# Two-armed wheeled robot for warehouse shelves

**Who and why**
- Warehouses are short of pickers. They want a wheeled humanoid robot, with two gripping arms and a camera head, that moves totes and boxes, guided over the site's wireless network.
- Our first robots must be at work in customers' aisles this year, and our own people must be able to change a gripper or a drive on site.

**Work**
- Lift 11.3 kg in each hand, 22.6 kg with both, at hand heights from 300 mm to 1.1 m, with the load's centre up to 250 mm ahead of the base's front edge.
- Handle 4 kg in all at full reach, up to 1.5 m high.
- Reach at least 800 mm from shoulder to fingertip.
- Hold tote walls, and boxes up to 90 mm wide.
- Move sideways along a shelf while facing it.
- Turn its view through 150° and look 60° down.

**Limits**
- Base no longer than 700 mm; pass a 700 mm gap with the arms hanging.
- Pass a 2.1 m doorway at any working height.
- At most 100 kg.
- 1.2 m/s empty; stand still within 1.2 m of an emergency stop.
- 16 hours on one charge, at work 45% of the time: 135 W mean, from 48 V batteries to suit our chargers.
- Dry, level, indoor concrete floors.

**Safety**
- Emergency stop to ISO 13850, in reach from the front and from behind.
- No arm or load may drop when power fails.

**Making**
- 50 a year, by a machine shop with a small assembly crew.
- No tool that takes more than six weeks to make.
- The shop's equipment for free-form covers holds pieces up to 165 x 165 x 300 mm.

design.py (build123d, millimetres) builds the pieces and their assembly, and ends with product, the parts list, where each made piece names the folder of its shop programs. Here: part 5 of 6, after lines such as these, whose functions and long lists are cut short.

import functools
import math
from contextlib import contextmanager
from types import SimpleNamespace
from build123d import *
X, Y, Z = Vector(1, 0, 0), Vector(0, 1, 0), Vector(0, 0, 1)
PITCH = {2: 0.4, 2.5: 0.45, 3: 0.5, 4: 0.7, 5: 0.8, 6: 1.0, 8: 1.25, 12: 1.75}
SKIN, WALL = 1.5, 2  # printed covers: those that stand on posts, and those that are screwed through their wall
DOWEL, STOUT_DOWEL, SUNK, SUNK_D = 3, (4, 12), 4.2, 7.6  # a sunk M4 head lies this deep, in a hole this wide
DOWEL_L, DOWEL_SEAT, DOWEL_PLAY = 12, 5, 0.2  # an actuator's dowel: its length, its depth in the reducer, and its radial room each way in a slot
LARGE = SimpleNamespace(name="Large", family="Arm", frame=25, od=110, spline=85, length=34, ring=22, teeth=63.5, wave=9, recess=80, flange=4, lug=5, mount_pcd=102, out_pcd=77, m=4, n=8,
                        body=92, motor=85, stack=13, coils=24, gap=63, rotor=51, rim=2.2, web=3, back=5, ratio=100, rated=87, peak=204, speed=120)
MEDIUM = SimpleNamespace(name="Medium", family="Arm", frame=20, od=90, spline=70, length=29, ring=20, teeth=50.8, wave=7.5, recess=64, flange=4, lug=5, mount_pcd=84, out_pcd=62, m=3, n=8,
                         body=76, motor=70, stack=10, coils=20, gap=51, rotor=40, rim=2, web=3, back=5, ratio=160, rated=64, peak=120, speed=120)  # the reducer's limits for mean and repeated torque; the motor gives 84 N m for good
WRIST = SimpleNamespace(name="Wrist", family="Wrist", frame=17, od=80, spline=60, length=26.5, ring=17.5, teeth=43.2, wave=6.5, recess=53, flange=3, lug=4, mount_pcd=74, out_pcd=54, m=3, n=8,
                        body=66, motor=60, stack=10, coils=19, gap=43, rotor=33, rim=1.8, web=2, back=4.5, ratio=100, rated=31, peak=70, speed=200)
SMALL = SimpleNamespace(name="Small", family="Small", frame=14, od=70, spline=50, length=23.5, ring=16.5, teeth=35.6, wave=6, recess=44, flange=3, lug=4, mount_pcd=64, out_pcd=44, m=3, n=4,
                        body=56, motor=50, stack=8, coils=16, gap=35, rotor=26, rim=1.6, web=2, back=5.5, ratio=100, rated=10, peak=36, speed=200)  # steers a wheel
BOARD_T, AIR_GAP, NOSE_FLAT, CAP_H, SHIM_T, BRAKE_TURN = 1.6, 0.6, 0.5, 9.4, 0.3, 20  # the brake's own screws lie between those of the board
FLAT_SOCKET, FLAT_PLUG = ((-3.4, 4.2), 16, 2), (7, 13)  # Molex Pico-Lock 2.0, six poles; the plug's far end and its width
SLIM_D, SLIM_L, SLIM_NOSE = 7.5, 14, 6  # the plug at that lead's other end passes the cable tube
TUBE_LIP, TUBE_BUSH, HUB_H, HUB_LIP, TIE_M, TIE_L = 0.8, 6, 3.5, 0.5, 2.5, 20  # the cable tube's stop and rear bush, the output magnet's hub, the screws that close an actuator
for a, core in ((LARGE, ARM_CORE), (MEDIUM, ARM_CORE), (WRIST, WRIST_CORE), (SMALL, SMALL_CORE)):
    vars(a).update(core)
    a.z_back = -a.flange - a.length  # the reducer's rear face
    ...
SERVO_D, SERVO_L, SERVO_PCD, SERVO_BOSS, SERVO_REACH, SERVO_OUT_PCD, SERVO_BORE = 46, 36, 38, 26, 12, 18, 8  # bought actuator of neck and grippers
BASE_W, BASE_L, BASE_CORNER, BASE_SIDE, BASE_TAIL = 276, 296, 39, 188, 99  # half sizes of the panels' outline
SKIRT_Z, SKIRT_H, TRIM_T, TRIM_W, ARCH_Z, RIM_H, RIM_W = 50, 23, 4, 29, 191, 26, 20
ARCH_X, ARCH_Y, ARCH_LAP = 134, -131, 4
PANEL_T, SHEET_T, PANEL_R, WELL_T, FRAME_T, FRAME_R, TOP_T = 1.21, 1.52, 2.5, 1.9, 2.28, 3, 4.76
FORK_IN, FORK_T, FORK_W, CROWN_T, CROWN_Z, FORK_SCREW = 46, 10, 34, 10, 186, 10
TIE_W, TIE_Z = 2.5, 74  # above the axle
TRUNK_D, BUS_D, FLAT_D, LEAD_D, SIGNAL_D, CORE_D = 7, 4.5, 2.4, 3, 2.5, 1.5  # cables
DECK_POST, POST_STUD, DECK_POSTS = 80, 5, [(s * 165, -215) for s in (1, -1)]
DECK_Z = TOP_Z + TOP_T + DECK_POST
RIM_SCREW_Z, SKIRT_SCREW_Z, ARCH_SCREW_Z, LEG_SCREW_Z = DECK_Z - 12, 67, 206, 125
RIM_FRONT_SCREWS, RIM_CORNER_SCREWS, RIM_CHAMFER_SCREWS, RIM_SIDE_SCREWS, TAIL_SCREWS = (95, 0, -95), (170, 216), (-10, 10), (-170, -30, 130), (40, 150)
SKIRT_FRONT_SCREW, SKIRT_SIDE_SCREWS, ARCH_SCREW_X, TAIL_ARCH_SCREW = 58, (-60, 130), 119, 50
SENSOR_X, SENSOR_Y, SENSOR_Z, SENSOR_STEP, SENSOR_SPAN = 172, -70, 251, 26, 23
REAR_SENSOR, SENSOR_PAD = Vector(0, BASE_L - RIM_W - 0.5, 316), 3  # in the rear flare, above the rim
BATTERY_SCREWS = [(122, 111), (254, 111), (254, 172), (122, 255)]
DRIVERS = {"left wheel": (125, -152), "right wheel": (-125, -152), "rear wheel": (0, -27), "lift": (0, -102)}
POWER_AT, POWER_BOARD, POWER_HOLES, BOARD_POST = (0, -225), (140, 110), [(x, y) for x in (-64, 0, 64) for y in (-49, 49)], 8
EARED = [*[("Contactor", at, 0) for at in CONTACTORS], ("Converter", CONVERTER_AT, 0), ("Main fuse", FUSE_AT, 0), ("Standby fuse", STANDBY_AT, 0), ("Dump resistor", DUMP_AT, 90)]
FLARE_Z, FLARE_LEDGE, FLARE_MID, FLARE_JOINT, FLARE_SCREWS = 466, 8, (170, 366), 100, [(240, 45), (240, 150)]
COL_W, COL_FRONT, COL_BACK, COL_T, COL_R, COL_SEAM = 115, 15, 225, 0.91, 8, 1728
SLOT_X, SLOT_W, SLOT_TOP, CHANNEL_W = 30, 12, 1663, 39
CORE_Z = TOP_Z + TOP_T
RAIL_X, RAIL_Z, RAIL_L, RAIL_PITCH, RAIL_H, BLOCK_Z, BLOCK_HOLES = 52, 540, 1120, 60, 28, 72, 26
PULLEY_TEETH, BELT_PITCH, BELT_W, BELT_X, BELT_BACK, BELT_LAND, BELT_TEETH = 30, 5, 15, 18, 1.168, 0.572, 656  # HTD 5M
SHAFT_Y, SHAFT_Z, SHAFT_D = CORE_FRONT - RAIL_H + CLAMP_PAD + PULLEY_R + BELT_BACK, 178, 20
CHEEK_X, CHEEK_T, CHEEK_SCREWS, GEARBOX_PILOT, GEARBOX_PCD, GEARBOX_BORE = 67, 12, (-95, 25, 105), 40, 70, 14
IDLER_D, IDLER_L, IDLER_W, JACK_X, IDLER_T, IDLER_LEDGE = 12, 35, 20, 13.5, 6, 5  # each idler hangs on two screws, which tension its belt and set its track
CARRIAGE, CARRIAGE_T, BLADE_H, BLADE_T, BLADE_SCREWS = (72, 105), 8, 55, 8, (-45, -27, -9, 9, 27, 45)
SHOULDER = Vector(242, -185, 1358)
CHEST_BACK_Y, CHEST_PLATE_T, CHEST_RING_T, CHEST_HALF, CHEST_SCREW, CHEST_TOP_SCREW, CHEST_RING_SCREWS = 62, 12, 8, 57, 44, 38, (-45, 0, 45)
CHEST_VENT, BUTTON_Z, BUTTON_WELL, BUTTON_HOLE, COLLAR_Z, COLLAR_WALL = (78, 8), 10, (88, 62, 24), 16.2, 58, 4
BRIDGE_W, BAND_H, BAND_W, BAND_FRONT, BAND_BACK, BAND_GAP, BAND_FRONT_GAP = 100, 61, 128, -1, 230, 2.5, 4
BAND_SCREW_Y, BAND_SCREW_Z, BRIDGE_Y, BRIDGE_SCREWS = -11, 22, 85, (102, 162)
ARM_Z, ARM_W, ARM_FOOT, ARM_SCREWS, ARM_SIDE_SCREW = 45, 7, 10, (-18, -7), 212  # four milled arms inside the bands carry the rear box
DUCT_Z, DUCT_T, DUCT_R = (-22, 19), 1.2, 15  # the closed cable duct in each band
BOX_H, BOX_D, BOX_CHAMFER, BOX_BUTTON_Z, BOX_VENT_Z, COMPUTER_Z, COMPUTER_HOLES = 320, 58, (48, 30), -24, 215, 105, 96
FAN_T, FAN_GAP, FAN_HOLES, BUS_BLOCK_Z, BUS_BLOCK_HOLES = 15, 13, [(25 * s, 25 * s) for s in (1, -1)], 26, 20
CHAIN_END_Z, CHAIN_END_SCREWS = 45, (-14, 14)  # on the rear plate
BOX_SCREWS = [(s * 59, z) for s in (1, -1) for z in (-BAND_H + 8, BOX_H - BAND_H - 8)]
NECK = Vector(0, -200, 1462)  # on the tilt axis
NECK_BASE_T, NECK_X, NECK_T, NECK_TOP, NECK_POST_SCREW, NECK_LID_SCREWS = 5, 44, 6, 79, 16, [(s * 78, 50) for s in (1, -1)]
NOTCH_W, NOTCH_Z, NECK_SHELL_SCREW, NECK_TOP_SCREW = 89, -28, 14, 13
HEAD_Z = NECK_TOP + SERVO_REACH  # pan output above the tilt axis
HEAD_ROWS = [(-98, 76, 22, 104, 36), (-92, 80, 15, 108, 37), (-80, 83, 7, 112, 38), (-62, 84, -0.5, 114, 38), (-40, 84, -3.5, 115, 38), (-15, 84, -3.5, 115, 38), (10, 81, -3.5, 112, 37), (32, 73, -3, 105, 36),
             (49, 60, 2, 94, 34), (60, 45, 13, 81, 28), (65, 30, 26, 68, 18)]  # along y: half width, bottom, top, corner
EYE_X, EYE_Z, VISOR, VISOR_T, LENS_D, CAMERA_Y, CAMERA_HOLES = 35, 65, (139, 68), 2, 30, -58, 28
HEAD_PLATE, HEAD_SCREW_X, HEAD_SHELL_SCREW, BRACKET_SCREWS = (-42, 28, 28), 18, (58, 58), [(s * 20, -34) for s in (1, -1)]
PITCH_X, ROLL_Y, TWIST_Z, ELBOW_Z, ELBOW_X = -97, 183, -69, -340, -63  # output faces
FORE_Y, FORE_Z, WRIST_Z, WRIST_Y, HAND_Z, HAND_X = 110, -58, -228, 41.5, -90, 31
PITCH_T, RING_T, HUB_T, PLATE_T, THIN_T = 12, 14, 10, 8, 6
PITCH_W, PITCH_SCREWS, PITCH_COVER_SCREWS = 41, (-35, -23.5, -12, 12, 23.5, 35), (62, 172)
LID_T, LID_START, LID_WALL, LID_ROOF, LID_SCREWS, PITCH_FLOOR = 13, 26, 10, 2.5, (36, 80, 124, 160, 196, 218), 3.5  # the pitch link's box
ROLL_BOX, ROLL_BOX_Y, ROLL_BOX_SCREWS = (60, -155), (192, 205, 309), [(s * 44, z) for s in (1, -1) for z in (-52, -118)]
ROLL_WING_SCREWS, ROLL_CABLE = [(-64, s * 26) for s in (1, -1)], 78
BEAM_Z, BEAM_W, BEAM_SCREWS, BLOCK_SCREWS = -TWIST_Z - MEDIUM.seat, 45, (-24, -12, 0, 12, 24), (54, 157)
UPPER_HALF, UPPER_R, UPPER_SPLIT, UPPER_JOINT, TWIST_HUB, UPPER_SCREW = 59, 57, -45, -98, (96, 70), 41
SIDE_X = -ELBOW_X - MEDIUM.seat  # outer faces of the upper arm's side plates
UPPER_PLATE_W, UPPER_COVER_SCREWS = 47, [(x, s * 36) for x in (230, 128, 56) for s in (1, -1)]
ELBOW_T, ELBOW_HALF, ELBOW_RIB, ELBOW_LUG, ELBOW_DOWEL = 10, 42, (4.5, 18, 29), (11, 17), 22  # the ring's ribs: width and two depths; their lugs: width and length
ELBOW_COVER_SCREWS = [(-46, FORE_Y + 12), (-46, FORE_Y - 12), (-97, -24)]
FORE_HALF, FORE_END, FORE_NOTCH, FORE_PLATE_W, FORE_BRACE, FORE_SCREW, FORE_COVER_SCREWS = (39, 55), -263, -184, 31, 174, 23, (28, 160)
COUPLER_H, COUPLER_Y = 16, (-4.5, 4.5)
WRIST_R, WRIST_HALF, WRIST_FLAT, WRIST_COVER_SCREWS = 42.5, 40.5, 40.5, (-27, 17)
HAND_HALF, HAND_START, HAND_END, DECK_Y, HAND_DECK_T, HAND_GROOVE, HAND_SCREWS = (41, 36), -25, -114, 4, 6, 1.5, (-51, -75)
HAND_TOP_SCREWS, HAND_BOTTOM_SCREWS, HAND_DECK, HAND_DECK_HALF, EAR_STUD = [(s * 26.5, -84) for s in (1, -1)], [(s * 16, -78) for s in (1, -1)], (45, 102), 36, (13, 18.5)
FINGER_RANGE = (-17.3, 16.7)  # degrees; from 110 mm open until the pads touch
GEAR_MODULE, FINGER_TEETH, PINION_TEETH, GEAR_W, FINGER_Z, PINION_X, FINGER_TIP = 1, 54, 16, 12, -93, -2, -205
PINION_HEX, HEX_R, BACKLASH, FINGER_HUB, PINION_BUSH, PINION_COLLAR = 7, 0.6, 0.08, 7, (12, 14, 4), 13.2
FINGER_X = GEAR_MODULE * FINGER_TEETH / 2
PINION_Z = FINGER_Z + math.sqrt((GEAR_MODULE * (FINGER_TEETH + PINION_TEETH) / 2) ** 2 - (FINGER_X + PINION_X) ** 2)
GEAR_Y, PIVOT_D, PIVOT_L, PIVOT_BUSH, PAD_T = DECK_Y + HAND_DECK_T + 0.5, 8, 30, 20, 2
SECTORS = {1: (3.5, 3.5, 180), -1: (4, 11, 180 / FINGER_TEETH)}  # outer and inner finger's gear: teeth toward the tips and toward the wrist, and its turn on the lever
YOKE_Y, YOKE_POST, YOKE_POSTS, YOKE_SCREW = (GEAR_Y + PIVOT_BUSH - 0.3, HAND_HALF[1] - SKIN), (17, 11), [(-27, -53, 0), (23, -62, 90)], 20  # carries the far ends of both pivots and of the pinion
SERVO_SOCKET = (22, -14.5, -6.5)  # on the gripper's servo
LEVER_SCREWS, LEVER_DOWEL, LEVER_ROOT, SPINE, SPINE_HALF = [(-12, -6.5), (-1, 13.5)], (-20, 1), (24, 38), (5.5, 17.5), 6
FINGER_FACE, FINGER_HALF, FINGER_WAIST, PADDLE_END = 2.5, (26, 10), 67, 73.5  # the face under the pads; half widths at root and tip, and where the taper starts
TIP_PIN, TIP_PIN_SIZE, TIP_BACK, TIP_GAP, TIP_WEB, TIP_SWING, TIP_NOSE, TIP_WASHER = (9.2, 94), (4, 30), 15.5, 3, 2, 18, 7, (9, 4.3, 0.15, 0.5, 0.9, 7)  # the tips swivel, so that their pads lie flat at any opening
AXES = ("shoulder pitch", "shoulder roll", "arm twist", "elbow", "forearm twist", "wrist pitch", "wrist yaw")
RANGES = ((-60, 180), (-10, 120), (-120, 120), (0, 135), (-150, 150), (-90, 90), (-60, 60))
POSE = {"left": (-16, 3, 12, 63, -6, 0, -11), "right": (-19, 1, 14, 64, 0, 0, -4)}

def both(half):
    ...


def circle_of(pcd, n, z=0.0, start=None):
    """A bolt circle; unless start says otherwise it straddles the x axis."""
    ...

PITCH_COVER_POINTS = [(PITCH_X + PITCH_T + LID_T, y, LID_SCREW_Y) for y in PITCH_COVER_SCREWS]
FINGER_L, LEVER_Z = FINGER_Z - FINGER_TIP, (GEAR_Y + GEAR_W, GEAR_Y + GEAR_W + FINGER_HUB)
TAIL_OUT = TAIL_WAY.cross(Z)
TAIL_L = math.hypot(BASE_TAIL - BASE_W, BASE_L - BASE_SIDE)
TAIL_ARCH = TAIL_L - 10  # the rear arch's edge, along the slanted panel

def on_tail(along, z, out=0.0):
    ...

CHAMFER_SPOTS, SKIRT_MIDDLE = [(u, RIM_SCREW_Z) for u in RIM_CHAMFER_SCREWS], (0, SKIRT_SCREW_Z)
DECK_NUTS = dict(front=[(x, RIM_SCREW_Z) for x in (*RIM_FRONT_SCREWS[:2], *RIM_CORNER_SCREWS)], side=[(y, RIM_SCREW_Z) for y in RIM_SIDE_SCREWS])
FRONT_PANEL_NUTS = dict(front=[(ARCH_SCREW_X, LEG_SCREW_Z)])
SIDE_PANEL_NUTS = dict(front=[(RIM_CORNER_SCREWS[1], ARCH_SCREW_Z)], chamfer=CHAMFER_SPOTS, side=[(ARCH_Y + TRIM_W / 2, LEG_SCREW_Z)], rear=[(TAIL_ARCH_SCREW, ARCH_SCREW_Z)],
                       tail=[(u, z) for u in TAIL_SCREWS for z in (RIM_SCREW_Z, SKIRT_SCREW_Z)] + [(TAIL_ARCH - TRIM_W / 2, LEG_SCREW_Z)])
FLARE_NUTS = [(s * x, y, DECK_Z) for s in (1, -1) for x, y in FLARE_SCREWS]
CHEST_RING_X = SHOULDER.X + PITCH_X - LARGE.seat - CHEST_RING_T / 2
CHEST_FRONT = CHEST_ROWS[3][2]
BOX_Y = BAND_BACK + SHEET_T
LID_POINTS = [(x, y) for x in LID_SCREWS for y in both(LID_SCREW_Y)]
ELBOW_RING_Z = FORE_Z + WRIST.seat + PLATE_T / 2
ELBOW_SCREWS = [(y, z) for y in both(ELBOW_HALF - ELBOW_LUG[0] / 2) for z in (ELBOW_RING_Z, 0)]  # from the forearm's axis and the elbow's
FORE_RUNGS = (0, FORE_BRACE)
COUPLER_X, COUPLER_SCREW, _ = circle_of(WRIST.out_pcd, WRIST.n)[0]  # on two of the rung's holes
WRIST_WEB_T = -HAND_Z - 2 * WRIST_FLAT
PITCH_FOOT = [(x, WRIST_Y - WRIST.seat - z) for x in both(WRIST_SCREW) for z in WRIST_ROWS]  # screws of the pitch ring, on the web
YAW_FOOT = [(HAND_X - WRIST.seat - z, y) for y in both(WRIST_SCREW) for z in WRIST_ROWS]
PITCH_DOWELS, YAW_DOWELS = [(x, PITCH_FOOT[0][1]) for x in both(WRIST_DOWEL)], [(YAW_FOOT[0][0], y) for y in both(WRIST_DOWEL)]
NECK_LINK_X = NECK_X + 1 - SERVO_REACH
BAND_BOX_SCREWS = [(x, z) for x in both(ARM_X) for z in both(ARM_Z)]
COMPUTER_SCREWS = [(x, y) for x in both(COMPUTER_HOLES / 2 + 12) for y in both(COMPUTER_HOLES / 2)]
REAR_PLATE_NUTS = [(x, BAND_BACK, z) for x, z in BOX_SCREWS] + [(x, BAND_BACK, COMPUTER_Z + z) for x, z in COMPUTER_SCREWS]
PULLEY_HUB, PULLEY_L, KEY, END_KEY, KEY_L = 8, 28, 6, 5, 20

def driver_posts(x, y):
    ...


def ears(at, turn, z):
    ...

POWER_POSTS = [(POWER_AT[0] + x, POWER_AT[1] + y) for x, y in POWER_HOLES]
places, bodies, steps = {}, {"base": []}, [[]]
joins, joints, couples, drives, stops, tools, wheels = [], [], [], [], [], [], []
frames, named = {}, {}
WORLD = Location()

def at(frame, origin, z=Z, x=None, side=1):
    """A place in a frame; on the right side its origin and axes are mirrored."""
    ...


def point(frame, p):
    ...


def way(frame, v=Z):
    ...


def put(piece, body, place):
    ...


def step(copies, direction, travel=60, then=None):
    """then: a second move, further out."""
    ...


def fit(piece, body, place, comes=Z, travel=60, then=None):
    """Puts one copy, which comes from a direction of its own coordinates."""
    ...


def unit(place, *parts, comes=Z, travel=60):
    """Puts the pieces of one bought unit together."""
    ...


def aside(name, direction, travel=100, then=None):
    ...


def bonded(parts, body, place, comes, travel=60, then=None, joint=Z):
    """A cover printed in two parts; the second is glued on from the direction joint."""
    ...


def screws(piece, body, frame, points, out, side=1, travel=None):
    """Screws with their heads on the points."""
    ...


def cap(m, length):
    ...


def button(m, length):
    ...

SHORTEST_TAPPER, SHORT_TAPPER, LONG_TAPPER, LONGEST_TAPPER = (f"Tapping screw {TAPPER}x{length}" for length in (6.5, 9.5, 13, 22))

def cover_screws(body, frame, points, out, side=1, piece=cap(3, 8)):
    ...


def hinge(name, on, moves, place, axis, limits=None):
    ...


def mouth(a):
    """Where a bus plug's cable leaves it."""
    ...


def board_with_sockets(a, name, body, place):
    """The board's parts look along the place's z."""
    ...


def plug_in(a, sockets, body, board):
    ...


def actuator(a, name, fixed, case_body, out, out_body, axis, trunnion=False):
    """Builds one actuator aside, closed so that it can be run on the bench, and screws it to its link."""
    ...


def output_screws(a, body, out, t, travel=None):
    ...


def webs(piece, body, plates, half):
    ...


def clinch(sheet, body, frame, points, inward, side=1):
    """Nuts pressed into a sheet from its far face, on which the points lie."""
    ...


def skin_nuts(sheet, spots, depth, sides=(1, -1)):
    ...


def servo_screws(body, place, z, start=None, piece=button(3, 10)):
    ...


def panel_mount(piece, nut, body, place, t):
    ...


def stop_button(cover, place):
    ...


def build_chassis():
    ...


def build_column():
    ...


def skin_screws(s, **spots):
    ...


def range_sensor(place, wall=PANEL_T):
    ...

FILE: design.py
def close_base():
    step([put("Board post", "base", Pos(x, y, CORE_Z)) for x, y in POWER_POSTS], Z)
    fit("Power board", "base", Pos(*POWER_AT, CORE_Z + BOARD_POST))
    screws(cap(3, 6), "base", WORLD, [(x, y, CORE_Z + BOARD_POST + BOARD_T) for x, y in POWER_POSTS], Z)
    height = LARGE.standoff - LARGE.brake
    for name, (x, y) in DRIVERS.items():
        fit("Arm board spacer", "base", Pos(x, y, CORE_Z))
        board = Pos(x, y, CORE_Z + height)
        sockets = board_with_sockets(LARGE, name, "base", board)
        screws(cap(3, 12), "base", WORLD, [(u, v, CORE_Z + height + BOARD_T) for u, v in driver_posts(x, y)], Z)
        plug_in(LARGE, sockets[:1] if name == "lift" else sockets, "base", board)
    for piece, spot, turn in EARED:
        fit(piece, "base", Pos(*spot, CORE_Z) * Rot(0, 0, turn))
        screws(cap(4, 8), "base", WORLD, ears(spot, turn, CORE_Z + 3), Z)
    step([put("Deck post", "base", Pos(x, y, CORE_Z)) for x, y in DECK_POSTS], Z)
    with aside("deck", Z, 15, Y * -600):
        deck = fit("Deck", "base", WORLD)
        skin_nuts(deck, DECK_NUTS, 2 * PANEL_T)
        clinch(deck, "base", WORLD, FLARE_NUTS, -Z)
    screws(button(4, 8), "base", WORLD, [(x, y, DECK_Z + PANEL_T) for x, y in DECK_POSTS], Z)
    with aside("front panel", -Y):
        skin_nuts(fit("Front panel", "base", WORLD), FRONT_PANEL_NUTS, PANEL_T)
        for s in (1, -1):
            range_sensor(at(WORLD, (SENSOR_X, PANEL_T - BASE_L, SENSOR_Z), -Y, -X, s))
    fit("Front rim", "base", WORLD, -Y)
    skin_screws(1, front=[(x, RIM_SCREW_Z) for x in RIM_FRONT_SCREWS])
    for s, side, inset in ((1, "Left", "Charge socket"), (-1, "Right", "Isolator")):
        with aside(f"{side.lower()} panel", X * s):
            skin_nuts(fit(f"{side} side panel", "base", WORLD), SIDE_PANEL_NUTS, PANEL_T, (s,))
            range_sensor(at(WORLD, (BASE_W - PANEL_T, SENSOR_Y, SENSOR_Z), X, Y, s))
            panel_mount(inset, "Panel nut", "base", at(WORLD, on_tail(TAIL_L / 2, SENSOR_Z), TAIL_OUT, Z, s), PANEL_T)
    with aside("flares", Z, 120, Y * 300):  # bonded and painted as one, since the whole is too wide for the printer
        back = fit("Rear flare", "base", WORLD)
        range_sensor(at(WORLD, REAR_SENSOR - Y * SENSOR_PAD, Y, Z), SENSOR_PAD)
        joins.extend([back, fit(f"{side} flare", "base", WORLD, X * s), "glue"] for s, side in ((1, "Left"), (-1, "Right")))
    for s, side in ((1, "Left"), (-1, "Right")):
        cover_screws("base", WORLD, [(x, y, DECK_Z + PANEL_T) for x, y in FLARE_SCREWS], Z, s)
        for piece, comes, spots in (
                ("corner rim", Z, dict(front=[(x, RIM_SCREW_Z) for x in RIM_CORNER_SCREWS], chamfer=CHAMFER_SPOTS, side=[(RIM_SIDE_SCREWS[0], RIM_SCREW_Z)])),
                ("side rim", X * s, dict(side=[(y, RIM_SCREW_Z) for y in RIM_SIDE_SCREWS[1:]])),
                ("rear rim", Vector(s, 1, 0).normalized(), dict(tail=[(u, RIM_SCREW_Z) for u in TAIL_SCREWS])),
                ("arch", Vector(s, -1, 0).normalized(), dict(front=[(SKIRT_FRONT_SCREW, SKIRT_SCREW_Z), (ARCH_SCREW_X, LEG_SCREW_Z), (RIM_CORNER_SCREWS[1], ARCH_SCREW_Z)], side=[(ARCH_Y + TRIM_W / 2, LEG_SCREW_Z)])),
                ("side skirt", X * s, dict(side=[(y, SKIRT_SCREW_Z) for y in SKIRT_SIDE_SCREWS])),
                ("rear skirt", Vector(s, 1, 0).normalized(), dict(tail=[(u, SKIRT_SCREW_Z) for u in TAIL_SCREWS]))):
            fit(f"{side} {piece}", "base", WORLD, comes)
            skin_screws(s, **spots)
    skin_screws(1, front=[SKIRT_MIDDLE])  # holds the ends of both arches
    fit("Rear arch", "base", WORLD, Y)
    for s in (1, -1):
        skin_screws(s, tail=[(TAIL_ARCH - TRIM_W / 2, LEG_SCREW_Z)], rear=[(TAIL_ARCH_SCREW, ARCH_SCREW_Z)])


CHEST = Pos(0, SHOULDER.Y, SHOULDER.Z)
BAND = Pos(0, 0, SHOULDER.Z)


def build_carriage():
    for s, side in ((1, "Left"), (-1, "Right")):
        for z in both(ARM_Z):
            fit("Band arm", "carriage", at(BAND, (0, 0, z), Z * s, X * s), X)
            screws(cap(4, 16), "carriage", BAND, [(SLOT_X + BLADE_T / 2 + ARM_FOOT, y, z) for y in ARM_SCREWS], X, s)
        fit(f"{side} band", "carriage", BAND, X * s, 110)
        screws(button(3, 8), "carriage", BAND, [(BAND_W, ARM_SIDE_SCREW, z) for z in both(ARM_Z)], X, s)
        screws(cap(4, 10), "carriage", BAND, [(SLOT_X + BLADE_T / 2 + 4, BAND_SCREW_Y, z) for z in both(BAND_SCREW_Z)], X, s)
    with aside("rear plate", Y):
        plate = fit("Rear plate", "carriage", BAND)
        clinch(plate, "carriage", BAND, REAR_PLATE_NUTS, -Y)
        end = at(BAND, (0, BAND_BACK, CHAIN_END_Z), -Y, X)
        fit("Chain end", "carriage", end)
        screws(cap(3, 6), "carriage", end, [(x, 0, -SHEET_T) for x in CHAIN_END_SCREWS], -Z)
    screws(cap(3, 8), "carriage", BAND, [(x, BOX_Y, z) for x, z in BAND_BOX_SCREWS], Y)
    computer = at(BAND, (0, BOX_Y, COMPUTER_Z), Y, X)
    fit("Computer", "carriage", computer)
    screws(cap(3, 5), "carriage", computer, [(x, y, 2) for x, y in COMPUTER_SCREWS], Z)
    with aside("rear box", Y):
        lower = fit("Lower rear box", "carriage", BAND)
        joins.append([lower, fit("Upper rear box", "carriage", BAND), "glue"])
        fan = at(BAND, (0, BOX_Y + BOX_D - FAN_GAP, BOX_VENT_Z), -Y, X)
        fit("Fan", "carriage", fan)
        screws(LONGEST_TAPPER, "carriage", fan, [(x, y, FAN_T) for x, y in FAN_HOLES], Z)
        stop_button(lower, at(BAND, (0, BOX_Y + BOX_D - BUTTON_WELL[2], BOX_BUTTON_Z), Y))
    cover_screws("carriage", BAND, [(x, BOX_Y, z) for x, z in BOX_SCREWS], Y, piece=cap(3, 6))
    back = at(CHEST, (0, CHEST_BACK_Y, 0), Y, X)
    with aside("chest frame and arms", -Y, 400):
        fit("Chest plate", "carriage", back)
        for s in (1, -1):
            fit("Chest ring", "carriage", at(CHEST, (CHEST_RING_X + CHEST_RING_T / 2, 0, 0), X, Y, s), -X)
        screws(cap(4, 12), "carriage", back, [(x, y, CHEST_PLATE_T - SUNK) for x in both(CHEST_RING_X) for y in CHEST_RING_SCREWS], Z)
        for side in POSE:
            build_arm(side)
    screws(cap(4, 20), "carriage", back, [(x, y, 0) for x in both(SLOT_X) for y in BLADE_SCREWS], -Z, travel=150)
    block = at(back, (0, BUS_BLOCK_Z, 0), -Z, X)
    fit("Bus block", "carriage", block, travel=150)
    screws(cap(4, 10), "carriage", block, [(0, y, 4) for y in both(BUS_BLOCK_HOLES)], Z, travel=150)

def build_head():
    tilt, top = Pos(*NECK), Pos(NECK.X, NECK.Y, NECK.Z + NECK_TOP)
    head, t = Pos(NECK.X, NECK.Y, NECK.Z + HEAD_Z), NECK_T - 1
    post, link = at(tilt, (NECK_X, 0, 0), X, -Z), at(tilt, (NECK_LINK_X, 0, 0), X, Z)
    base = CHEST * Pos(0, 0, CHEST_HALF)
    with aside("neck and head", Z):
        fit("Neck link", "neck", link)
        lower = unit(link, ("Neck servo", "neck"), ("Neck servo output", "carriage"), comes=-Z)
        servo_screws("neck", link, t)
        fit("Neck top", "neck", top)
        screws(button(3, 10), "neck", top, [(NECK_LINK_X + t / 2, y, t) for y in both(NECK_TOP_SCREW)], Z)
        upper = [put("Neck servo", "neck", top * Rot(0, 0, 45)), put("Neck servo output", "head", top)]
        step(upper, -Z, SERVO_REACH + 1, X * -80)
        servo_screws("neck", top, t, 0)
        for s, piece in ((-1, "Neck front"), (1, "Neck back")):
            fit(piece, "neck", tilt, Y * s)
            cover_screws("neck", top, [(x, s * (SERVO_D / 2 + 2), t / 2) for x in both(NECK_SHELL_SCREW)], Y * s)
        fit("Neck post", "carriage", post)
        screws(cap(3, 10), "carriage", post, circle_of(SERVO_OUT_PCD, 4, NECK_T), Z)
        fit("Neck base", "carriage", base, -Z)
        screws(cap(3, 12), "carriage", base, [(NECK_X + NECK_T / 2, (NECK - SHOULDER).Y + y, 0) for y in both(NECK_POST_SCREW)], -Z)
    screws(cap(4, 12), "carriage", base, [(x, y, NECK_BASE_T) for x in both(CHEST_RING_X) for y in both(CHEST_TOP_SCREW)], Z)
    plate = head * Pos(0, 0, -1)
    fit("Head plate", "head", plate)
    screws(cap(3, 10), "head", plate, circle_of(SERVO_OUT_PCD, 4, NECK_T), Z)
    fit("Camera bracket", "head", head)
    screws(cap(3, 6), "head", head, [(x, y, t + SHEET_T) for x, y in BRACKET_SCREWS], Z)
    for x in both(EYE_X):
        camera = at(head, (x, CAMERA_Y, EYE_Z - 2), -Y, X)
        fit("Camera", "head", camera)
        screws(cap(2.5, 6), "head", camera, [(u, u, -SHEET_T) for u in both(CAMERA_HOLES / 2)], -Z)
    hinge("neck tilt", "carriage", "neck", tilt, X, (-30, 70))
    hinge("neck pan", "neck", "head", head, Z, both(90))
    drives.extend({"joint": joint, "by": by, "rated": 4, "peak": 10, "speed": 180} for joint, by in (("neck tilt", lower), ("neck pan", upper)))


def close_chest():
    for piece, sense in (("Bridge lid", 1), ("Bridge tray", -1)):
        fit(piece, "carriage", CHEST, Z * sense, 70)
        cover_screws("carriage", CHEST, [(x, y, sense * BLADE_H) for x in both(SLOT_X) for y in BRIDGE_SCREWS], Z * sense)
    fit("Chest top", "carriage", CHEST)
    cover_screws("carriage", CHEST, [(x, y, CHEST_HALF + NECK_BASE_T) for x, y in NECK_LID_SCREWS], Z)
    fit("Chest bottom", "carriage", CHEST, -Z)
    cover_screws("carriage", CHEST, [(x, CHEST_TOP_SCREW, -CHEST_HALF) for x in both(CHEST_RING_X)], -Z, piece=cap(4, 10))
    with aside("chest front", -Y):
        front = fit("Chest front", "carriage", CHEST)
        joins.append([front, fit("Chest collar", "carriage", CHEST), "glue"])
        stop_button(front, at(CHEST, (0, CHEST_FRONT + BUTTON_WELL[2], BUTTON_Z), -Y))
    cover_screws("carriage", CHEST, [(x, -CHEST_HALF, z) for x in both(CHEST_RING_X) for z in both(CHEST_SCREW)], -Y, piece=cap(4, 10))
    head = Pos(NECK.X, NECK.Y, NECK.Z + HEAD_Z)
    fit("Head shell", "head", head, Y)
    cover_screws("head", head, [(x, HEAD_PLATE[1], NECK_T / 2 - 1) for x in both(HEAD_SCREW_X)], Y)
    face = fit("Face shell", "head", head, -Y)
    cover_screws("head", head, [(x, 0, HEAD_SHELL_SCREW[1]) for x in both(HEAD_SHELL_SCREW[0])], Y, piece=LONG_TAPPER)
    joins.append([fit("Visor", "head", at(head, (0, HEAD_ROWS[0][0] + VISOR_T, EYE_Z - 2), -Y, X)), face, "glue"])


def build_arm(side):
    s, Side = (1 if side == "left" else -1), side.capitalize()
    names = [f"{side} {axis}" for axis in AXES]
    links = ["carriage", *(f"{side} {link}" for link in ("pitch link", "shoulder block", "upper arm", "elbow link", "forearm", "wrist", "gripper"))]
    axes = (-X, Y * -s, Z * -s, -X, Z * -s, Y * -s, -X)
    shifts = ((0, 0, 0), (0, 0, 0), (0, 0, 0), (0, 0, ELBOW_Z), (0, FORE_Y, FORE_Z), (0, 0, WRIST_Z), (0, 0, HAND_Z))
    faces = ((s * PITCH_X, 0, 0), (0, ROLL_Y, 0), (0, 0, TWIST_Z), (s * ELBOW_X, 0, 0), (0, 0, 0), (0, WRIST_Y, 0), (HAND_X, 0, 0))
    f, before, turns = [Pos(s * SHOULDER.X, SHOULDER.Y, SHOULDER.Z)], [], []
    for k, (angle, (low, high)) in enumerate(zip(POSE[side], RANGES)):
        before.append(f[k] * Pos(*shifts[k]))
        f.append(before[k] * Rot(*(axes[k] * angle)))
        turns.append(way(before[k], axes[k]))
        hinge(names[k], links[k], links[k + 1], before[k] * Pos(*faces[k]), turns[k], (low - angle, high - angle))
    frames[side] = (f, links, s)
    _, link, block, upper, elbow, fore, wrist, hand = links

    def joint(k, a, face, z, x, x_out=None):
        """Fits an actuator, and gives the place of its output."""
        far = at(f[k + 1], face, z, x_out or x, s)
        actuator(a, names[k], at(before[k], face, z, x, s), links[k], far, links[k + 1], turns[k])
        return far

    # shoulder pitch
    out = joint(0, LARGE, (PITCH_X, 0, 0), X, Y)
    rear = ROLL_Y + LARGE.seat + RING_T
    with aside(link, way(out)):
        plate = fit("Pitch plate", link, out)
        seat = at(f[1], (0, rear - RING_T, 0), -Y, -X, s)
        joins.append([fit("Roll ring", link, seat, -X), fit("Arm cable bush", link, seat * Pos(ROLL_CABLE, 0, -RING_T), -Z), "press"])
        screws(cap(6, 25), link, out, [(rear - RING_T / 2, y, 0) for y in PITCH_SCREWS], -Z)
        joins.append([fit("Pitch lid", link, out * Pos(0, 0, PITCH_T)), plate, "glue"])
        screws(cap(4, 20), link, out, [(x, y, PITCH_T + LID_T - SUNK) for x, y in LID_POINTS], Z)
    output_screws(LARGE, link, out, PITCH_T)

    # shoulder roll
    out = joint(1, LARGE, (0, ROLL_Y, 0), -Y, -X)
    fit(f"{Side} roll face", link, f[1], -Y)
    fit(f"{Side} roll cover", link, f[1], Y)
    cover_screws(link, f[1], [(x, rear, z) for x, z in ROLL_WING_SCREWS], Y, s)
    cover_screws(link, f[1], [(x, rear, z) for x, z in ROLL_BOX_SCREWS], Y, s, LONG_TAPPER)
    fit(f"{Side} pitch cover", link, f[1], X * s, 15, Y * -260)
    cover_screws(link, f[1], PITCH_COVER_POINTS, X, s)
    beams = [at(f[2], (0, 0, z), -Z, Y) for z in (-BEAM_Z, BEAM_Z - PLATE_T)]
    with aside(block, way(out)):
        fit("Roll hub", block, out)
        for beam in beams:
            fit("Shoulder beam", block, beam, -X)
        screws(cap(4, 12), block, out, [(x, y, SUNK) for x in BEAM_SCREWS for y in both(BEAM_Z - PLATE_T / 2)], -Z)
    output_screws(LARGE, block, out, HUB_T, 260)
    webs("Shoulder web", block, beams, BEAM_W)

    # arm twist
    out = joint(2, MEDIUM, (0, 0, TWIST_Z), -Z, Y)
    for piece, sense in (("Shoulder tray", -1), ("Shoulder hood", 1)):
        fit(piece, block, f[2], Z * sense)
        cover_screws(block, f[2], [(0, y, sense * BEAM_Z) for y in BLOCK_SCREWS], Z * sense)
    sides = [at(f[3], (x, 0, ELBOW_Z), -X, Z, s) for x in (-SIDE_X, SIDE_X - PLATE_T)]
    with aside(upper, way(out)):
        fit("Twist hub", upper, out)
        for plate in sides:
            fit("Upper arm plate", upper, plate, -X)
        screws(cap(4, 12), upper, out, [(x, y, SUNK) for x in both(UPPER_SCREW) for y in both(SIDE_X - PLATE_T / 2)], -Z)
        webs("Upper arm web", upper, sides, UPPER_PLATE_W)
    output_screws(MEDIUM, upper, out, HUB_T, 350)

    # elbow
    out = joint(3, MEDIUM, (ELBOW_X, 0, 0), -X, Z, Y)
    outward = f[3] * Rot(0, 0, 90 - 90 * s)
    for parts, sense, spots in ((("Upper arm lid", "Lid collar"), -1, UPPER_COVER_SCREWS[:2] + UPPER_COVER_SCREWS[4:]), (("Upper arm shell", "Upper arm collar"), 1, UPPER_COVER_SCREWS)):
        bonded(parts, upper, outward, X * sense, *((110,) if sense > 0 else (76, Z * -200)))
        cover_screws(upper, outward, [(sense * SIDE_X, y, ELBOW_Z + x) for x, y in spots], X * sense)
    with aside(elbow, way(out)):
        fit("Elbow plate", elbow, out)
        with aside(f"{side} elbow ring", way(out, -Z)):
            holder = fit("Elbow ring", elbow, at(f[4], (0, FORE_Y, FORE_Z + WRIST.seat), -Z, -X, s))
            joins.extend([fit("Stout dowel", elbow, at(f[4], (ELBOW_X + STOUT_DOWEL[1] / 2, FORE_Y + y, ELBOW_RING_Z), -X, side=s)), holder, "glue"] for y in both(ELBOW_DOWEL))
        screws(cap(5, 20), elbow, f[4], [(ELBOW_X - ELBOW_T, FORE_Y + y, z) for y, z in ELBOW_SCREWS], -X, s)
    output_screws(MEDIUM, elbow, out, ELBOW_T)

    # forearm twist
    near, out = at(before[4], (0, 0, 0), -Z, -X, s), at(f[5], (0, 0, 0), -Z, Y)
    actuator(WRIST, names[4], near, elbow, out, fore, turns[4])
    fit(f"{Side} elbow face", elbow, f[4], -Z, 130)
    fit(f"{Side} elbow shell", elbow, f[4], Z, 130)
    spots = [(x, y, FORE_Z + WRIST.seat + PLATE_T) for x, y in ELBOW_COVER_SCREWS]
    cover_screws(elbow, f[4], spots[:2], Z, s, LONGEST_TAPPER)
    cover_screws(elbow, f[4], spots[2:], Z, s, LONG_TAPPER)
    joins.append([fit("Forearm rung", fore, out), fit("Plate cable bush", fore, out * Pos(0, 0, WRIST.pilot_h)), "glue"])
    output_screws(WRIST, fore, out, PLATE_T)
    plates = [at(before[5], (0, sense * WRIST_Y, 0), Y * sense, Z) for sense in (1, -1)]

    def forearm_screws(plate, rungs):
        screws(cap(4, 12), fore, plate, [(-WRIST_Z - z - PLATE_T / 2, y, THIN_T) for z in rungs for y in both(FORE_SCREW)], Z)

    joins.append([fit("Forearm plate", fore, plates[0]), fit("Plate cable bush", fore, plates[0] * Pos(0, 0, WRIST.pilot_h)), "glue"])
    forearm_screws(plates[0], FORE_RUNGS[:1])
    brace = out * Pos(0, 0, FORE_BRACE)
    coupler = at(brace, (COUPLER_X, 0, 0), -Z, X)
    with aside(f"{side} second rung", way(brace, -X)):
        fit("Forearm rung", fore, brace)
        junction = fit("Coupler", fore, coupler)
        screws(cap(3, 12), fore, coupler, [(0, y, -PLATE_T) for y in both(COUPLER_SCREW)], -Z)
    joins.extend([fit("Slim plug", fore, coupler * Pos(0, y, COUPLER_H), travel=20), junction, "snap"] for y in COUPLER_Y)
    forearm_screws(plates[0], FORE_RUNGS[1:])

    # wrist
    web = f[6] * Pos(0, 0, HAND_Z + WRIST_FLAT)
    pitch_case, yaw_case, yaw_out = at(f[6], (0, WRIST_Y, 0), Y, -Z), at(before[6], (HAND_X, 0, 0), X, Z), at(f[7], (HAND_X, 0, 0), X, -Z)
    with aside(wrist, way(plates[1])):
        fit("Wrist web", wrist, web)
        for case, foot, dowels, z, sense in ((pitch_case, PITCH_FOOT, PITCH_DOWELS, WRIST_WEB_T, 1), (yaw_case, YAW_FOOT, YAW_DOWELS, 0, -1)):
            with aside(f"{side} wrist ring {len(joins)}", way(web, Z * sense)):
                holder = fit("Wrist ring", wrist, case * Pos(0, 0, -WRIST.seat))
                joins.extend([fit("Short dowel", wrist, at(web, (x, y, z + 4 * sense), Z * -sense)), holder, "glue"] for x, y in dowels)
            screws(cap(4, 12), wrist, web, [(x, y, z - sense * (WRIST_WEB_T - SUNK)) for x, y in foot], Z * -sense)
        actuator(WRIST, names[5], pitch_case, wrist, plates[0], fore, turns[5], trunnion=True)
        actuator(WRIST, names[6], yaw_case, wrist, yaw_out, hand, turns[6])
        for piece, sense in (("Wrist front cover", -1), ("Wrist back cover", 1)):
            fit(piece, wrist, f[6], Y * sense)
            screws(button(3, 8), wrist, f[6], [(x, sense * WRIST_HALF, HAND_Z / 2) for x in WRIST_COVER_SCREWS], Y * sense)
    output_screws(WRIST, fore, plates[0], THIN_T)
    with aside(f"{side} second plate", way(plates[1])):
        second = fit("Forearm plate", fore, plates[1])
        joins.append([fit("Trunnion bush", fore, plates[1], -Z), second, "press"])
    forearm_screws(plates[1], FORE_RUNGS)
    for piece, turn in (("Forearm shell", 90 - 90 * s), ("Forearm lid", 90 + 90 * s)):
        half = f[5] * Rot(0, 0, turn)
        fit(piece, fore, half, X, 100)
        cover_screws(fore, half, [(FORE_PLATE_W, y, -z) for y in both(WRIST_Y + THIN_T / 2) for z in FORE_COVER_SCREWS], X)

    # gripper
    deck = at(f[7], (0, DECK_Y, 0), Y, X)
    pinion_body, gear_z = f"{side} pinion", GEAR_Y - DECK_Y
    toward = math.degrees(math.atan2(FINGER_Z - PINION_Z, PINION_X + FINGER_X))
    phase = toward + 180 - (1 - toward * FINGER_TEETH / 360) * 360 / PINION_TEETH
    pinion_at = deck * Pos(PINION_X, -PINION_Z, 0)
    with aside(hand, way(yaw_out)):
        carrier = fit("Gripper deck", hand, deck)
        servo = [put("Gripper servo", hand, pinion_at), put("Gripper servo output", pinion_body, pinion_at * Rot(0, 0, phase))]
        step(servo, way(deck, -Z))
        servo_screws(hand, pinion_at, HAND_DECK_T - 3.2, piece=cap(3, 8))
        joins.append([fit("Slim plug", hand, at(pinion_at, SERVO_SOCKET, X), travel=20), servo[0], "snap"])
        pinion = fit("Finger pinion", pinion_body, pinion_at * Pos(0, 0, gear_z) * Rot(0, 0, phase))
        gears = []
        for sense, name, gear in ((-1, "Inner", "Odd finger gear"), (1, "Outer", "Finger gear")):
            body, tip_body = f"{side} {name.lower()} finger", f"{side} {name.lower()} tip"
            root = deck * Pos(sense * FINGER_X, -FINGER_Z, -DECK_Y)
            spot = lambda u, v, z: root * Pos(sense * u, v, z)
            pad, swivel = at(root, (sense * FINGER_FACE, 0, 0), X * -sense, Y), at(root, (sense * TIP_PIN[0], TIP_PIN[1], 0), Z * sense, X * sense)
            joins.append([fit("Pivot pin", hand, spot(0, 0, YOKE_Y[0] + PINION_BUSH[2] - PIVOT_L)), carrier, "glue"])
            with aside(body, way(deck)):
                gears.append(fit(gear, body, spot(0, 0, GEAR_Y) * Rot(0, 0, SECTORS[sense][2])))
                joins.append([fit("Finger bush", body, spot(0, 0, GEAR_Y - 0.4), -Z), gears[-1], "press"])
                joins.append([fit("Stout dowel", body, spot(*LEVER_DOWEL, LEVER_Z[0] - STOUT_DOWEL[1] / 2)), gears[-1], "glue"])
                backbone = fit(f"{name} lever", body, root)
                screws(cap(4, 12), body, root, [(sense * u, v, LEVER_Z[1] - SUNK) for u, v in LEVER_SCREWS], Z)
                paddle = fit(f"{name} finger", body, root, X * -sense, 16, Z * -80)
                joins.extend([[paddle, backbone, "glue"], [fit("Finger pad", body, pad, travel=10), paddle, "glue"]])
                washer = fit("Tip washer", body, swivel * Pos(0, 0, -SPINE_HALF - TIP_WASHER[3]), -Z)
                tip = fit("Finger tip", tip_body, swivel, -X, 20)
                joins.append([fit("Tip pin", body, swivel * Pos(0, 0, -TIP_PIN_SIZE[1] / 2)), backbone, "glue"])
                joins.append([fit("Tip pad", tip_body, pad, travel=10), tip, "glue"])
            hinge(body, hand, body, spot(0, 0, GEAR_Y), way(deck))
            hinge(tip_body, body, tip_body, swivel, way(swivel, -Z), both(TIP_SWING))
            joints[-1]["holds_by"] = [washer, tip]
            stops.extend({"joint": tip_body, "at": end, "between": [tip, backbone]} for end in both(TIP_SWING))
        with aside(f"{side} yoke", way(deck)):
            joins.append([fit("Gripper yoke", hand, deck), fit("Pinion bush", hand, pinion_at * Pos(0, 0, YOKE_Y[0] - DECK_Y)), "press"])
        screws(cap(4, YOKE_SCREW), hand, deck, [(x, -z, YOKE_SCREW) for x, z, _ in YOKE_POSTS], Z)
        fit("Gripper plate", hand, yaw_out)
        screws(cap(3, 10), hand, yaw_out, [(-z, DECK_Y + HAND_DECK_T / 2, THIN_T - 2) for z in HAND_SCREWS], Z)
    output_screws(WRIST, hand, yaw_out, THIN_T - 2)
    fit("Gripper top", hand, f[7], -Y)
    cover_screws(hand, f[7], [(x, DECK_Y, z) for x, z in HAND_TOP_SCREWS], -Y)
    fit("Gripper bottom", hand, f[7], Vector(0, 8, -1).normalized(), 30, Z * -160)
    screws(button(3, 6), hand, f[7], [(x, HAND_HALF[1], z) for x, z in HAND_BOTTOM_SCREWS], Y)
    ratio = PINION_TEETH / FINGER_TEETH
    hinge(f"{side} grip", hand, pinion_body, pinion_at, way(deck), [angle / ratio for angle in FINGER_RANGE])
    joints[-1]["after"] = tips(side, FINGER_RANGE[1] / ratio)
    couples.append({"follows": f"{side} inner finger", "drive": f"{side} grip", "ratio": -ratio, "between": [gears[0], pinion]})
    couples.append({"follows": f"{side} outer finger", "drive": f"{side} inner finger", "ratio": -1, "between": [gears[1], gears[0]]})
    # Each tip presses with 65 N at rated torque. A short peak gives 192 N, which the brake then holds: 230 N of friction on the two flat pads, for a load of 111 N.
    drives.append({"joint": f"{side} grip", "by": servo, "rated": 4, "peak": 12, "speed": 180, "brake": True})
    tools.append({"on": carrier, "at": point(f[7], (0, 0, FINGER_TIP + 45)), "payload_kg": 11.3})


def tips(side, grip):
    """The tips' swivel that keeps their pads parallel."""
    return {f"{side} {name} tip": round(grip * PINION_TEETH / FINGER_TEETH, 2) for name in ("inner", "outer")}


def build():
    build_chassis()
    build_column()
    close_base()
    build_carriage()
    build_head()
    close_chest()


def copies(piece, shape):
    return [place * shape for place in places[piece]]


# What each piece is

pieces = {}
AL, AL_SHEET, AL_HARD, STEEL, SHAFT_STEEL, GEAR_STEEL = "aluminium 6061-T6", "aluminium 5052-H32", "aluminium 7075-T6", "steel C45", "alloy steel 42CrMo4", "case-hardening steel 16MnCr5"
WHITE, PURPLE, BLACK = "#eceeea", "#7563b0", "#18181a"


def made(material, finish, *names, folder=None):
    for name in names:
        pieces[name] = {"folder": folder or name.lower().replace(" ", "_"), "material": material, "finish": finish}


def pair(*names):
    return [f"{side} {name}" for name in names for side in ("Left", "Right")]


def bought(sold_as, **parts):
    """parts: name=(material, finish, grams, threads)."""
    for name, (material, finish, grams, *threads) in parts.items():
        pieces[name.replace("_", " ")] = {"bought": sold_as, "material": material, "finish": finish, "grams": grams, **({"threads": threads[0]} if threads else {})}


def threads(points, direction, m, depth, male=False, pitch=None):
    return [{"male": male, "d": m, "pitch": pitch or PITCH[m], "from": [round(v, 3) for v in p], "to": [round(v, 3) for v in Vector(p) + direction * depth]} for p in points]

def describe():
    sizes = (LARGE, MEDIUM, WRIST, SMALL)
    made(AL, "clear anodised aluminium", *[f"{a.name} {part}" for a in sizes for part in ("housing", "front plate", "output flange", "cable tube")], "Roll ring", "Roll hub", "Shoulder beam", "Shoulder web", "Upper arm web", "Twist hub", "Upper arm plate",
         "Elbow plate", "Elbow ring", "Gripper plate", "Gripper deck", "Gripper yoke", "Chest ring", "Chest plate", "Belt pad", "Belt clamp", "Head plate", "Stop block", "Idler cheek", "Right idler cheek", "Drive cheek", "Bearing cheek",
         "Pitch lid", "Idler beam", "Nut bar", "Band arm", *pair("gusset"))
    made(AL, "black anodised aluminium", "Forearm rung", "Forearm plate", "Wrist ring", "Wrist web", "Trunnion cap", "Carriage plate", "Carriage blade", "Neck base", "Neck post", "Neck link", "Neck top")
    made(AL, f"{PURPLE} anodised aluminium", "Pitch plate", "Fork crown", "Fork leg")
    made(AL_HARD, "aluminium", *[f"{a.name} rotor shaft" for a in sizes])
    made(AL_HARD, "clear anodised aluminium", "Outer lever", "Inner lever")
    made("aluminium 6063-T6", "black anodised aluminium", "Column core")
    made("aluminium 6063-T6", f"{WHITE} paint", "Centre strip")
    made(STEEL, "blackened steel", "Idler shaft")
    made(SHAFT_STEEL, "blackened steel", "Lift shaft")  # cut from tempered bar of 30 HRC
    made(GEAR_STEEL, "blackened steel", "Finger gear", "Odd finger gear", "Finger pinion")  # case-hardened and greased
    made(AL_SHEET, "#3d3358 paint", "Floor", "Front well", "Rear well", "Top plate")
    made(AL_SHEET, f"{WHITE} paint", "Front panel", "Deck", "Chain trough", "Rear plate", *pair("side panel", "column cover", "slot edge"))
    made(AL_SHEET, "aluminium", "Camera bracket")
    made("ABS", f"{WHITE} plastic", "Column cap")
    made("ABS", f"{PURPLE} plastic", "Rear arch", *pair("arch"))
    made("ABS", "#f2c21a plastic", "Button plate")
    made("PA12", f"{WHITE} paint", "Lower rear box", "Upper rear box", "Upper arm shell", "Upper arm collar", "Rear flare", *pair("flare", "elbow shell"))
    made("PA12", f"{PURPLE} paint", "Upper arm lid", "Lid collar", *pair("elbow face"))
    made("PA12", f"{WHITE} paint", "Lift bumper", "Slot head", "Chest front", "Chest collar", "Chest top", "Chest bottom", "Bridge lid", "Bridge tray", "Shoulder hood", "Forearm shell", "Gripper top", "Gripper bottom", "Face shell", "Head shell", *pair("band", "roll cover"))
    made("PA12", f"{PURPLE} paint", "Front rim", "Shoulder tray", *pair("corner rim", "side rim", "rear rim", "side skirt", "rear skirt", "pitch cover", "roll face"))
    made("PA12", f"{PURPLE} paint", "Forearm lid", folder="forearm_shell")
    made("PA12", f"{BLACK} plastic", "Wide column frame", "Narrow column frame", "Column rib", "Slot glide", "Neck front", "Neck back", "Wrist front cover", "Wrist back cover", "Arm board spacer", "Wrist board spacer", "Small board spacer", *[f"{a.name} cap" for a in sizes])
    made("PA12", "#8e908e plastic", "Outer finger", "Inner finger", "Finger tip")
    made("rubber NBR", "black rubber", "Finger pad", "Tip pad")
    made("acrylic", "#0c0c0e plastic", "Visor")
    made("FR4", "green", "Arm driver board", "Wrist driver board", "Small driver board", "Power board")

    for name in places:
        kind, _, size = name.rpartition(" ")
        standard = {"Cap screw": "ISO4762", "Button screw": "ISO7380", "Tapping screw": "TAPPING", "Nut": "ISO4032", "Lock nut": "ISO7040", "Washer": "ISO7089"}.get(kind)
        if standard and name not in pieces:
            pieces[name] = {"bought": f"{standard} {size}"}
        elif name.startswith("Bearing 6"):
            pieces[name] = {"bought": f"BEARING {name.split()[1]}"}
    pieces.update({"Dowel": {"bought": f"ISO2338 {DOWEL}x{DOWEL_L}"}, "Short dowel": {"bought": f"ISO2338 {DOWEL}x8"}, "Stout dowel": {"bought": "ISO2338 {}x{}".format(*STOUT_DOWEL)},
                   "Pivot pin": {"bought": f"ISO2338 {PIVOT_D}x{PIVOT_L}"}, "Tip pin": {"bought": "ISO2338 {}x{}".format(*TIP_PIN_SIZE)},
                   "Set screw": {"bought": "ISO4026 M5x8"}, "Hub set screw": {"bought": "ISO4026 M2x3"}, "Clinch nut": {"bought": "CLINCH M3"}})
    for a, (reducer, motor, torque) in zip(sizes, (((700, 470, 130), (164, 168, 120), 1.4), ((440, 290, 75), (89, 103, 72), 0.75), ((350, 175, 45), (68, 70, 54), 0.5), ((250, 125, 30), (40, 43, 32), 0.25))):
        n = a.name
        bought(f"strain wave reducer, high-torque hat unit {a.frame} with crossed roller bearing, {a.ratio} to 1, {a.rated} N m",
               **{f"{n}_reducer_ring": ("bearing steel", "grey steel", reducer[0]), f"{n}_reducer_seal": ("rubber NBR", "black rubber", 3), f"{n}_wave_generator": ("bearing steel", "bright steel", reducer[2]),
                  f"{n}_reducer_output": ("bearing steel", "bright steel", reducer[1], threads(circle_of(a.out_pcd, a.n, -a.flange), -Z, a.m, 10))})
        bought(f"frameless torque motor {a.motor} x {a.stack}, bore {a.rotor}, {torque} N m, 48 V",
               **{f"{n}_stator": ("laminated silicon steel", "steel", motor[0]), f"{n}_windings": ("copper, potted", "copper", motor[1]), f"{n}_rotor": ("steel ring with neodymium magnets", "nickel", motor[2])})
        pieces[f"{n} O-ring"] = {"bought": f"ORING {a.motor - 0.4:g}x1"}
    for a in (LARGE, WRIST, SMALL):
        bought(f"magnetic encoder ring, absolute 18 bit, bore {a.nose}", **{f"{a.family}_motor_magnet": ("ferrite on steel", "dark grey steel", 3)})
        od, bore, t, fitted, free, force = a.spring
        bought(f"wave spring washer {od} x {bore} x {t}, three waves, free height {free}, {force} N at {fitted}", **{f"{a.family}_wave_spring": ("spring steel", "blackened steel", round(0.006 * t * (od ** 2 - bore ** 2), 1))})
        bought(f"shim ring {od} x {bore} x {SHIM_T}", **{f"{a.family}_spring_shim": ("spring steel", "bright steel", round(0.006 * SHIM_T * (od ** 2 - bore ** 2), 1))})
        pieces[f"{a.family} wave spring"]["flexible"] = True
    bought("light curved spring washer {0} x {1} x {2}, free height {4}, {5} N at {3}".format(*TIP_WASHER), Tip_washer=("stainless steel", "bright steel", 0.06))
    pieces["Tip washer"]["flexible"] = True
    for a in (LARGE, SMALL):
        bought(f"magnetic encoder ring on a set screw hub, absolute 18 bit, bore {a.tube}", **{f"{a.family}_output_magnet": ("ferrite on aluminium", "dark grey steel", 4, threads([(0, a.tube / 2, HUB_H / 2)], Y, 2, 6))})
        bought(f"dry-running polymer plain bush {a.tube} x {a.tube + 2} x {TUBE_BUSH}", **{f"{a.family}_tube_bush": ("acetal with PTFE", "beige plastic", 0.4)})
    bought(f"nylon cable bush for a {SMALL.tube} mm hole", Small_cable_bush=("PA6", "black plastic", 0.2))
    for a, d, grams in ((LARGE, BUS_D, 1.4), (WRIST, FLAT_D, 0.2)):
        bought(f"slit rubber strain relief bush for a {a.tube} mm hole and a {d} mm cable", **{f"{a.family}_cable_bush": ("rubber NBR", "black rubber", grams)})
    bought("upright header, Molex Nano-Fit, 8 poles, 250 V, 8 A a pole", Bus_socket=("LCP and brass", "black plastic", 1))
    bought("latching plug, Molex Nano-Fit, 8 poles, with crimped contacts", Bus_plug=("PA6 and brass", "black plastic", 1))
    bought("flat header, Molex Pico-Lock 2.0, 6 poles, 150 V, 5 A a pole", Flat_socket=("PA6 and brass", "black plastic", 0.4))
    bought("latching flat plug, Molex Pico-Lock 2.0, 6 poles, with crimped contacts", Flat_plug=("PA6 and brass", "black plastic", 0.3))
    bought("moulded board end of a five-core lead, with solder pins", Lead_shoe=("PA6 and brass", "black plastic", 0.6))
    bought(f"keyed snap-in plug {SLIM_D} mm, 5 poles, 60 V 4 A, moulded on its lead", Slim_plug=("PA6 and brass", "black plastic", 1))
    bought(f"panel coupler for two {SLIM_D} mm snap-in plugs, 5 poles", Coupler=("PA6 and brass", "black plastic", 6, threads([(0, y, 0) for y in both(COUPLER_SCREW)], Z, 3, 6)))
    bought(f"short nylon cable bush for a {WRIST.pilot} mm hole", Plate_cable_bush=("PA6", "black plastic", 0.2))
    bought("slim spring-applied brake 2 N m, 48 V 6 W, held open at half voltage, 68 x 12", Brake_body=("steel", "blackened steel", 170), Brake_disc=("aluminium with linings", "grey steel", 12))
    bought("slim spring-applied brake 0.5 N m, 48 V 4 W, held open at half voltage, 47 x 8", Wrist_brake_body=("steel", "blackened steel", 55), Wrist_brake_disc=("aluminium with linings", "grey steel", 5))
    case = threads(circle_of(SERVO_PCD, 4), -Z, 3, 6)
    bought("brushless servo actuator 46 mm, 36 to 1, 48 V, 4 N m, hollow flange, with encoder and driver", Neck_servo=("aluminium", "black anodised aluminium", 160, case),
           Neck_servo_output=("steel", "steel", 35, threads(circle_of(SERVO_OUT_PCD, 4, SERVO_REACH), -Z, 3, 7)))
    bought("brushless servo actuator 46 mm, 36 to 1, 48 V, 4 N m with a peak of 12 N m, hexagon shaft, with 12 N m holding brake, encoder and driver", Gripper_servo=("aluminium", "black anodised aluminium", 230, case),
           Gripper_servo_output=("steel", "steel", 30))
    ends = [t for s in (1, -1) for t in threads([(0, 0, s * (FORK_IN + FORK_T))], Z * s, 12, 12, True)]
    shell, tyre = ("aluminium with magnets", "aluminium", 900), ("rubber", "black rubber", 450)
    bought("hub servo motor 6.5 inch with solid tyre and encoder, 48 V 200 W, 6 N m", Hub_motor_rotor=shell, Tyre=tyre, Hub_motor_axle=("steel and copper", "steel", 1200, ends))
    bought("hub servo motor 6.5 inch with solid tyre, encoder and 8 N m spring-applied brake, 48 V 200 W, 6 N m", Braked_motor_rotor=shell, Rear_tyre=tyre, Braked_motor_axle=("steel and copper", "steel", 1550, ends))
    bought("servo gearmotor 48 V 400 W, planetary gearbox 15 to 1, hollow shaft 14, with brake and absolute encoder", Lift_motor=("aluminium and steel", "black paint", 2400, threads(circle_of(GEARBOX_PCD, 4), Z, 5, 10)),
           Lift_motor_output=("steel", "steel", 85))
    bought("ball castor 25 with M8 stud, 53 high", Castor_body=("aluminium", "black anodised aluminium", 95, threads([(0, 0, 0)], Z, 8, 12, True)), Castor_ball=("acetal", "black plastic", 12))
    for s, name, hand in ((1, "Battery", "left"), (-1, "Right_battery", "right")):
        bought(f"lithium battery 48 V 25 Ah 1.2 kWh, in a closed {hand}-hand case with blind threaded feet, with protection board, fuse, charge fuse and thermistor",
               **{name: ("cells in an aluminium case", "dark grey paint", 5750, threads([(s * x, y, 0) for x, y in BATTERY_SCREWS], Z, 5, 10))})
    bought("contactor 100 A, 48 V coil with economiser, 1.7 W holding, with mirror contact", Contactor=("PBT and copper", "black plastic", 200))
    bought("fuse holder with blade fuse 58 V 7.5 A", Standby_fuse=("PA6 and copper", "black plastic", 12))
    bought("braking resistor in an aluminium case, 6.8 ohm 50 W, 500 W for 5 s, with thermal switch", Dump_resistor=("aluminium and ceramic", "aluminium", 50))
    bought("fuse holder with bolt-in fuse 58 V 60 A", Main_fuse=("PA6 and copper", "black plastic", 45))
    bought("DC converter 48 V to 24 V, 150 W", Converter=("potted aluminium case", "aluminium", 180))
    bought("range sensor, time of flight, 24 V", Range_sensor=("ABS", "black plastic", 18, threads([(SENSOR_STEP, y, 0) for y in both(SENSOR_SPAN / 2)], -Z, 4, 8)))
    stem = threads([(0, 0, 0)], -Z, 22, 12, True, 1.5)
    bought("charge socket 60 V 20 A, 22 mm panel hole", Charge_socket=("brass and PA6", "black plastic", 35, stem))
    bought("key isolator switch 60 V 80 A, 22 mm panel hole", Isolator=("brass and PA6", "black plastic", 60, stem))
    bought("panel nut M22x1.5", Panel_nut=("brass", "nickel", 8, threads([(0, 0, 0)], Z, 22, 4, pitch=1.5)))
    bought("emergency stop button 16 mm, 30 mm head, twist release, 2 NC", Stop_button=("PA6", "#d8d8d4 plastic", 5, threads([(0, 0, -9.5)], Z, 16, 9, True, 1)), Stop_button_head=("PA6", "#b3202c plastic", 6),
           Stop_button_nut=("PA6", "grey plastic", 1.5, threads([(0, 0, -5.9)], Z, 16, 3.9, pitch=1)), Stop_button_contacts=("PA6", "grey plastic", 5))
    bought(f"timing pulley HTD 5M, {PULLEY_TEETH} teeth, 15 mm belt, bore {SHAFT_D}, one of a matched pair with the keyway timed to a tooth", Pulley=("aluminium 6061", "aluminium", 80, threads([(-SHAFT_D / 2, 0, PULLEY_HUB / 2)], -X, 5, 8)))
    bought(f"idler pulley HTD 5M, {PULLEY_TEETH} teeth, 15 mm belt, on two ball bearings 6001, bore {IDLER_D}", Idler_pulley=("aluminium and bearing steel", "aluminium", 85), Idler_hub=("bearing steel", "bright steel", 20))
    bought(f"timing belt HTD 5M, 15 wide, steel cords, open length of {BELT_TEETH * BELT_PITCH}", Belt=("polyurethane", "black rubber", 200))
    bought(f"cable tie {TIE_W} x 140", Cable_tie=("PA6", "black plastic", 0.4))
    bought(f"cable tie {TIE_W} x 60", Cap_tie=("PA6", "black plastic", 0.1))
    pieces["Belt"]["flexible"] = pieces["Cable tie"]["flexible"] = pieces["Cap tie"]["flexible"] = True
    bought(f"parallel key {KEY} x {KEY} x {KEY_L}", Key=("steel C45", "steel", 5))
    bought(f"parallel key {END_KEY} x {END_KEY} x {KEY_L}", End_key=("steel C45", "steel", 4))
    bought(f"profile rail and carriage 15, standard, {RAIL_L} long, 11.4 kN", Rail=("bearing steel", "bright steel", 1740),
           Rail_block=("bearing steel", "bright steel", 180, threads([(x, y, RAIL_H) for x in both(BLOCK_HOLES / 2) for y in both(BLOCK_HOLES / 2)], -Z, 4, 5)))
    bought("rubber buffer 15 x 15 M4, stud 10 mm", Buffer=("rubber", "black rubber", 6, threads([(0, 0, 0)], -Z, 4, 10, True)))
    bought("inductive limit switch 24 V", Limit_switch=("PBT", "yellow plastic", 12))
    bought("cable chain 44 x 17, bend radius 28", Cable_chain=("PA6", f"{PURPLE} plastic", 310))
    bought("end bracket for a 44 mm chain, with strain relief comb", Chain_end=("zinc steel", "zinc steel", 25, threads([(x, 0, 0) for x in CHAIN_END_SCREWS], Z, 3, 5)))
    bought("embedded computer with wireless LAN, inertial unit and heat sink, 24 V 40 W", Computer=("aluminium and FR4", "black anodised aluminium", 650))
    bought("axial fan 60 x 60 x 15, 24 V 2 W", Fan=("PBT", "black plastic", 40))
    bought("wide-angle colour camera, USB, 5 V", Camera=("aluminium and glass", "#26262a plastic", 35, threads([(u, u, 0) for u in both(CAMERA_HOLES / 2)], Z, 2.5, 7)))
    bought("fused power and bus distribution block with keyed sockets, 60 V 60 A, with a 10 A and a 4 A fuse for each arm and one of 3 A", Bus_block=("PA6 and brass", "grey plastic", 45))
    bought(f"wrapped bush {PIVOT_D} x {PIVOT_D + 2} x {PIVOT_BUSH}", Finger_bush=("bronze with PTFE", "bronze", 4))
    bought("dry-running polymer plain bush {} x {} x {}".format(*PINION_BUSH), Pinion_bush=("acetal with PTFE", "beige plastic", 0.3))
    bought("wrapped bush 12 x 14 x 6", Trunnion_bush=("bronze with PTFE", "bronze", 2))
    for name, m, length, grams in (("Board_post", 3, BOARD_POST, 2), ("Deck_post", 4, DECK_POST, 9)):
        ends = threads([(0, 0, length)], -Z, m, min(length - 0.8, 10)) + threads([(0, 0, 0)], -Z, m, POST_STUD, True)
        bought(f"hexagon standoff M{m} x {length:g}, male", **{name: ("aluminium", "aluminium", grams, ends)})


# Cables

cables = []
BEND = 3.13  # radius, in diameters
BAND_RUN, FRONT_RUN = (COL_W + BAND_GAP + DUCT_T + BAND_W - WALL) / 2, BAND_FRONT + WALL + TRUNK_D / 2 + 0.1  # in the band's duct


def on(body, frame, *points, side=1):
    return [(body, (frame * Pos(p[0] * side, p[1], p[2])).position) for p in points]


def cable(d, *legs, finish="black rubber"):
    """Through the corners of the legs, with each corner rounded."""
    corners = [c for leg in legs for c in leg]
    ways = [(b - a).normalized() for (_, a), (_, b) in zip(corners, corners[1:])]
    marks = [(*corners[0], ways[0])]
    for (body, p), first, last in zip(corners[1:], ways, ways[1:]):
        half = math.radians(first.get_angle(last)) / 2
        reach = BEND * d * math.tan(half)
        if half < 0.02:
            marks.append((body, p, (first + last).normalized()))
            continue
        crown = p + (last - first).normalized() * (BEND * d * (1 / math.cos(half) - 1))
        marks += [(body, p - first * reach, first), *[(body, crown, (first + last).normalized())] * (half > 0.4), (body, p + last * reach, last)]
    marks.append((*corners[-1], ways[-1]))
    marks = [m for m, before in zip(marks, [None, *marks]) if not before or (m[1] - before[1]).length > 0.6]
    cables.append({"d": d, "finish": finish, "through": [[body, [round(v, 2) for v in p], [round(v, 4) for v in w]] for body, p, w in marks]})


def into(joint, y):
    """Down into the bus plug that lies at y."""
    a, fixed, body, *_ = frames[joint]
    x, z = mouth(a)
    return on(body, fixed, (x, y, z - BEND * BUS_D - 0.2), (x, y, z))


def flat_end(joint, out=0.0):
    """At a wrist board's flat plug, or so far ahead of it."""
    a, fixed, body, *_ = frames[joint]
    return on(body, fixed, (a.socket_x + FLAT_PLUG[0] + out, 0, a.z_board - FLAT_SOCKET[2] / 2 - 0.3))
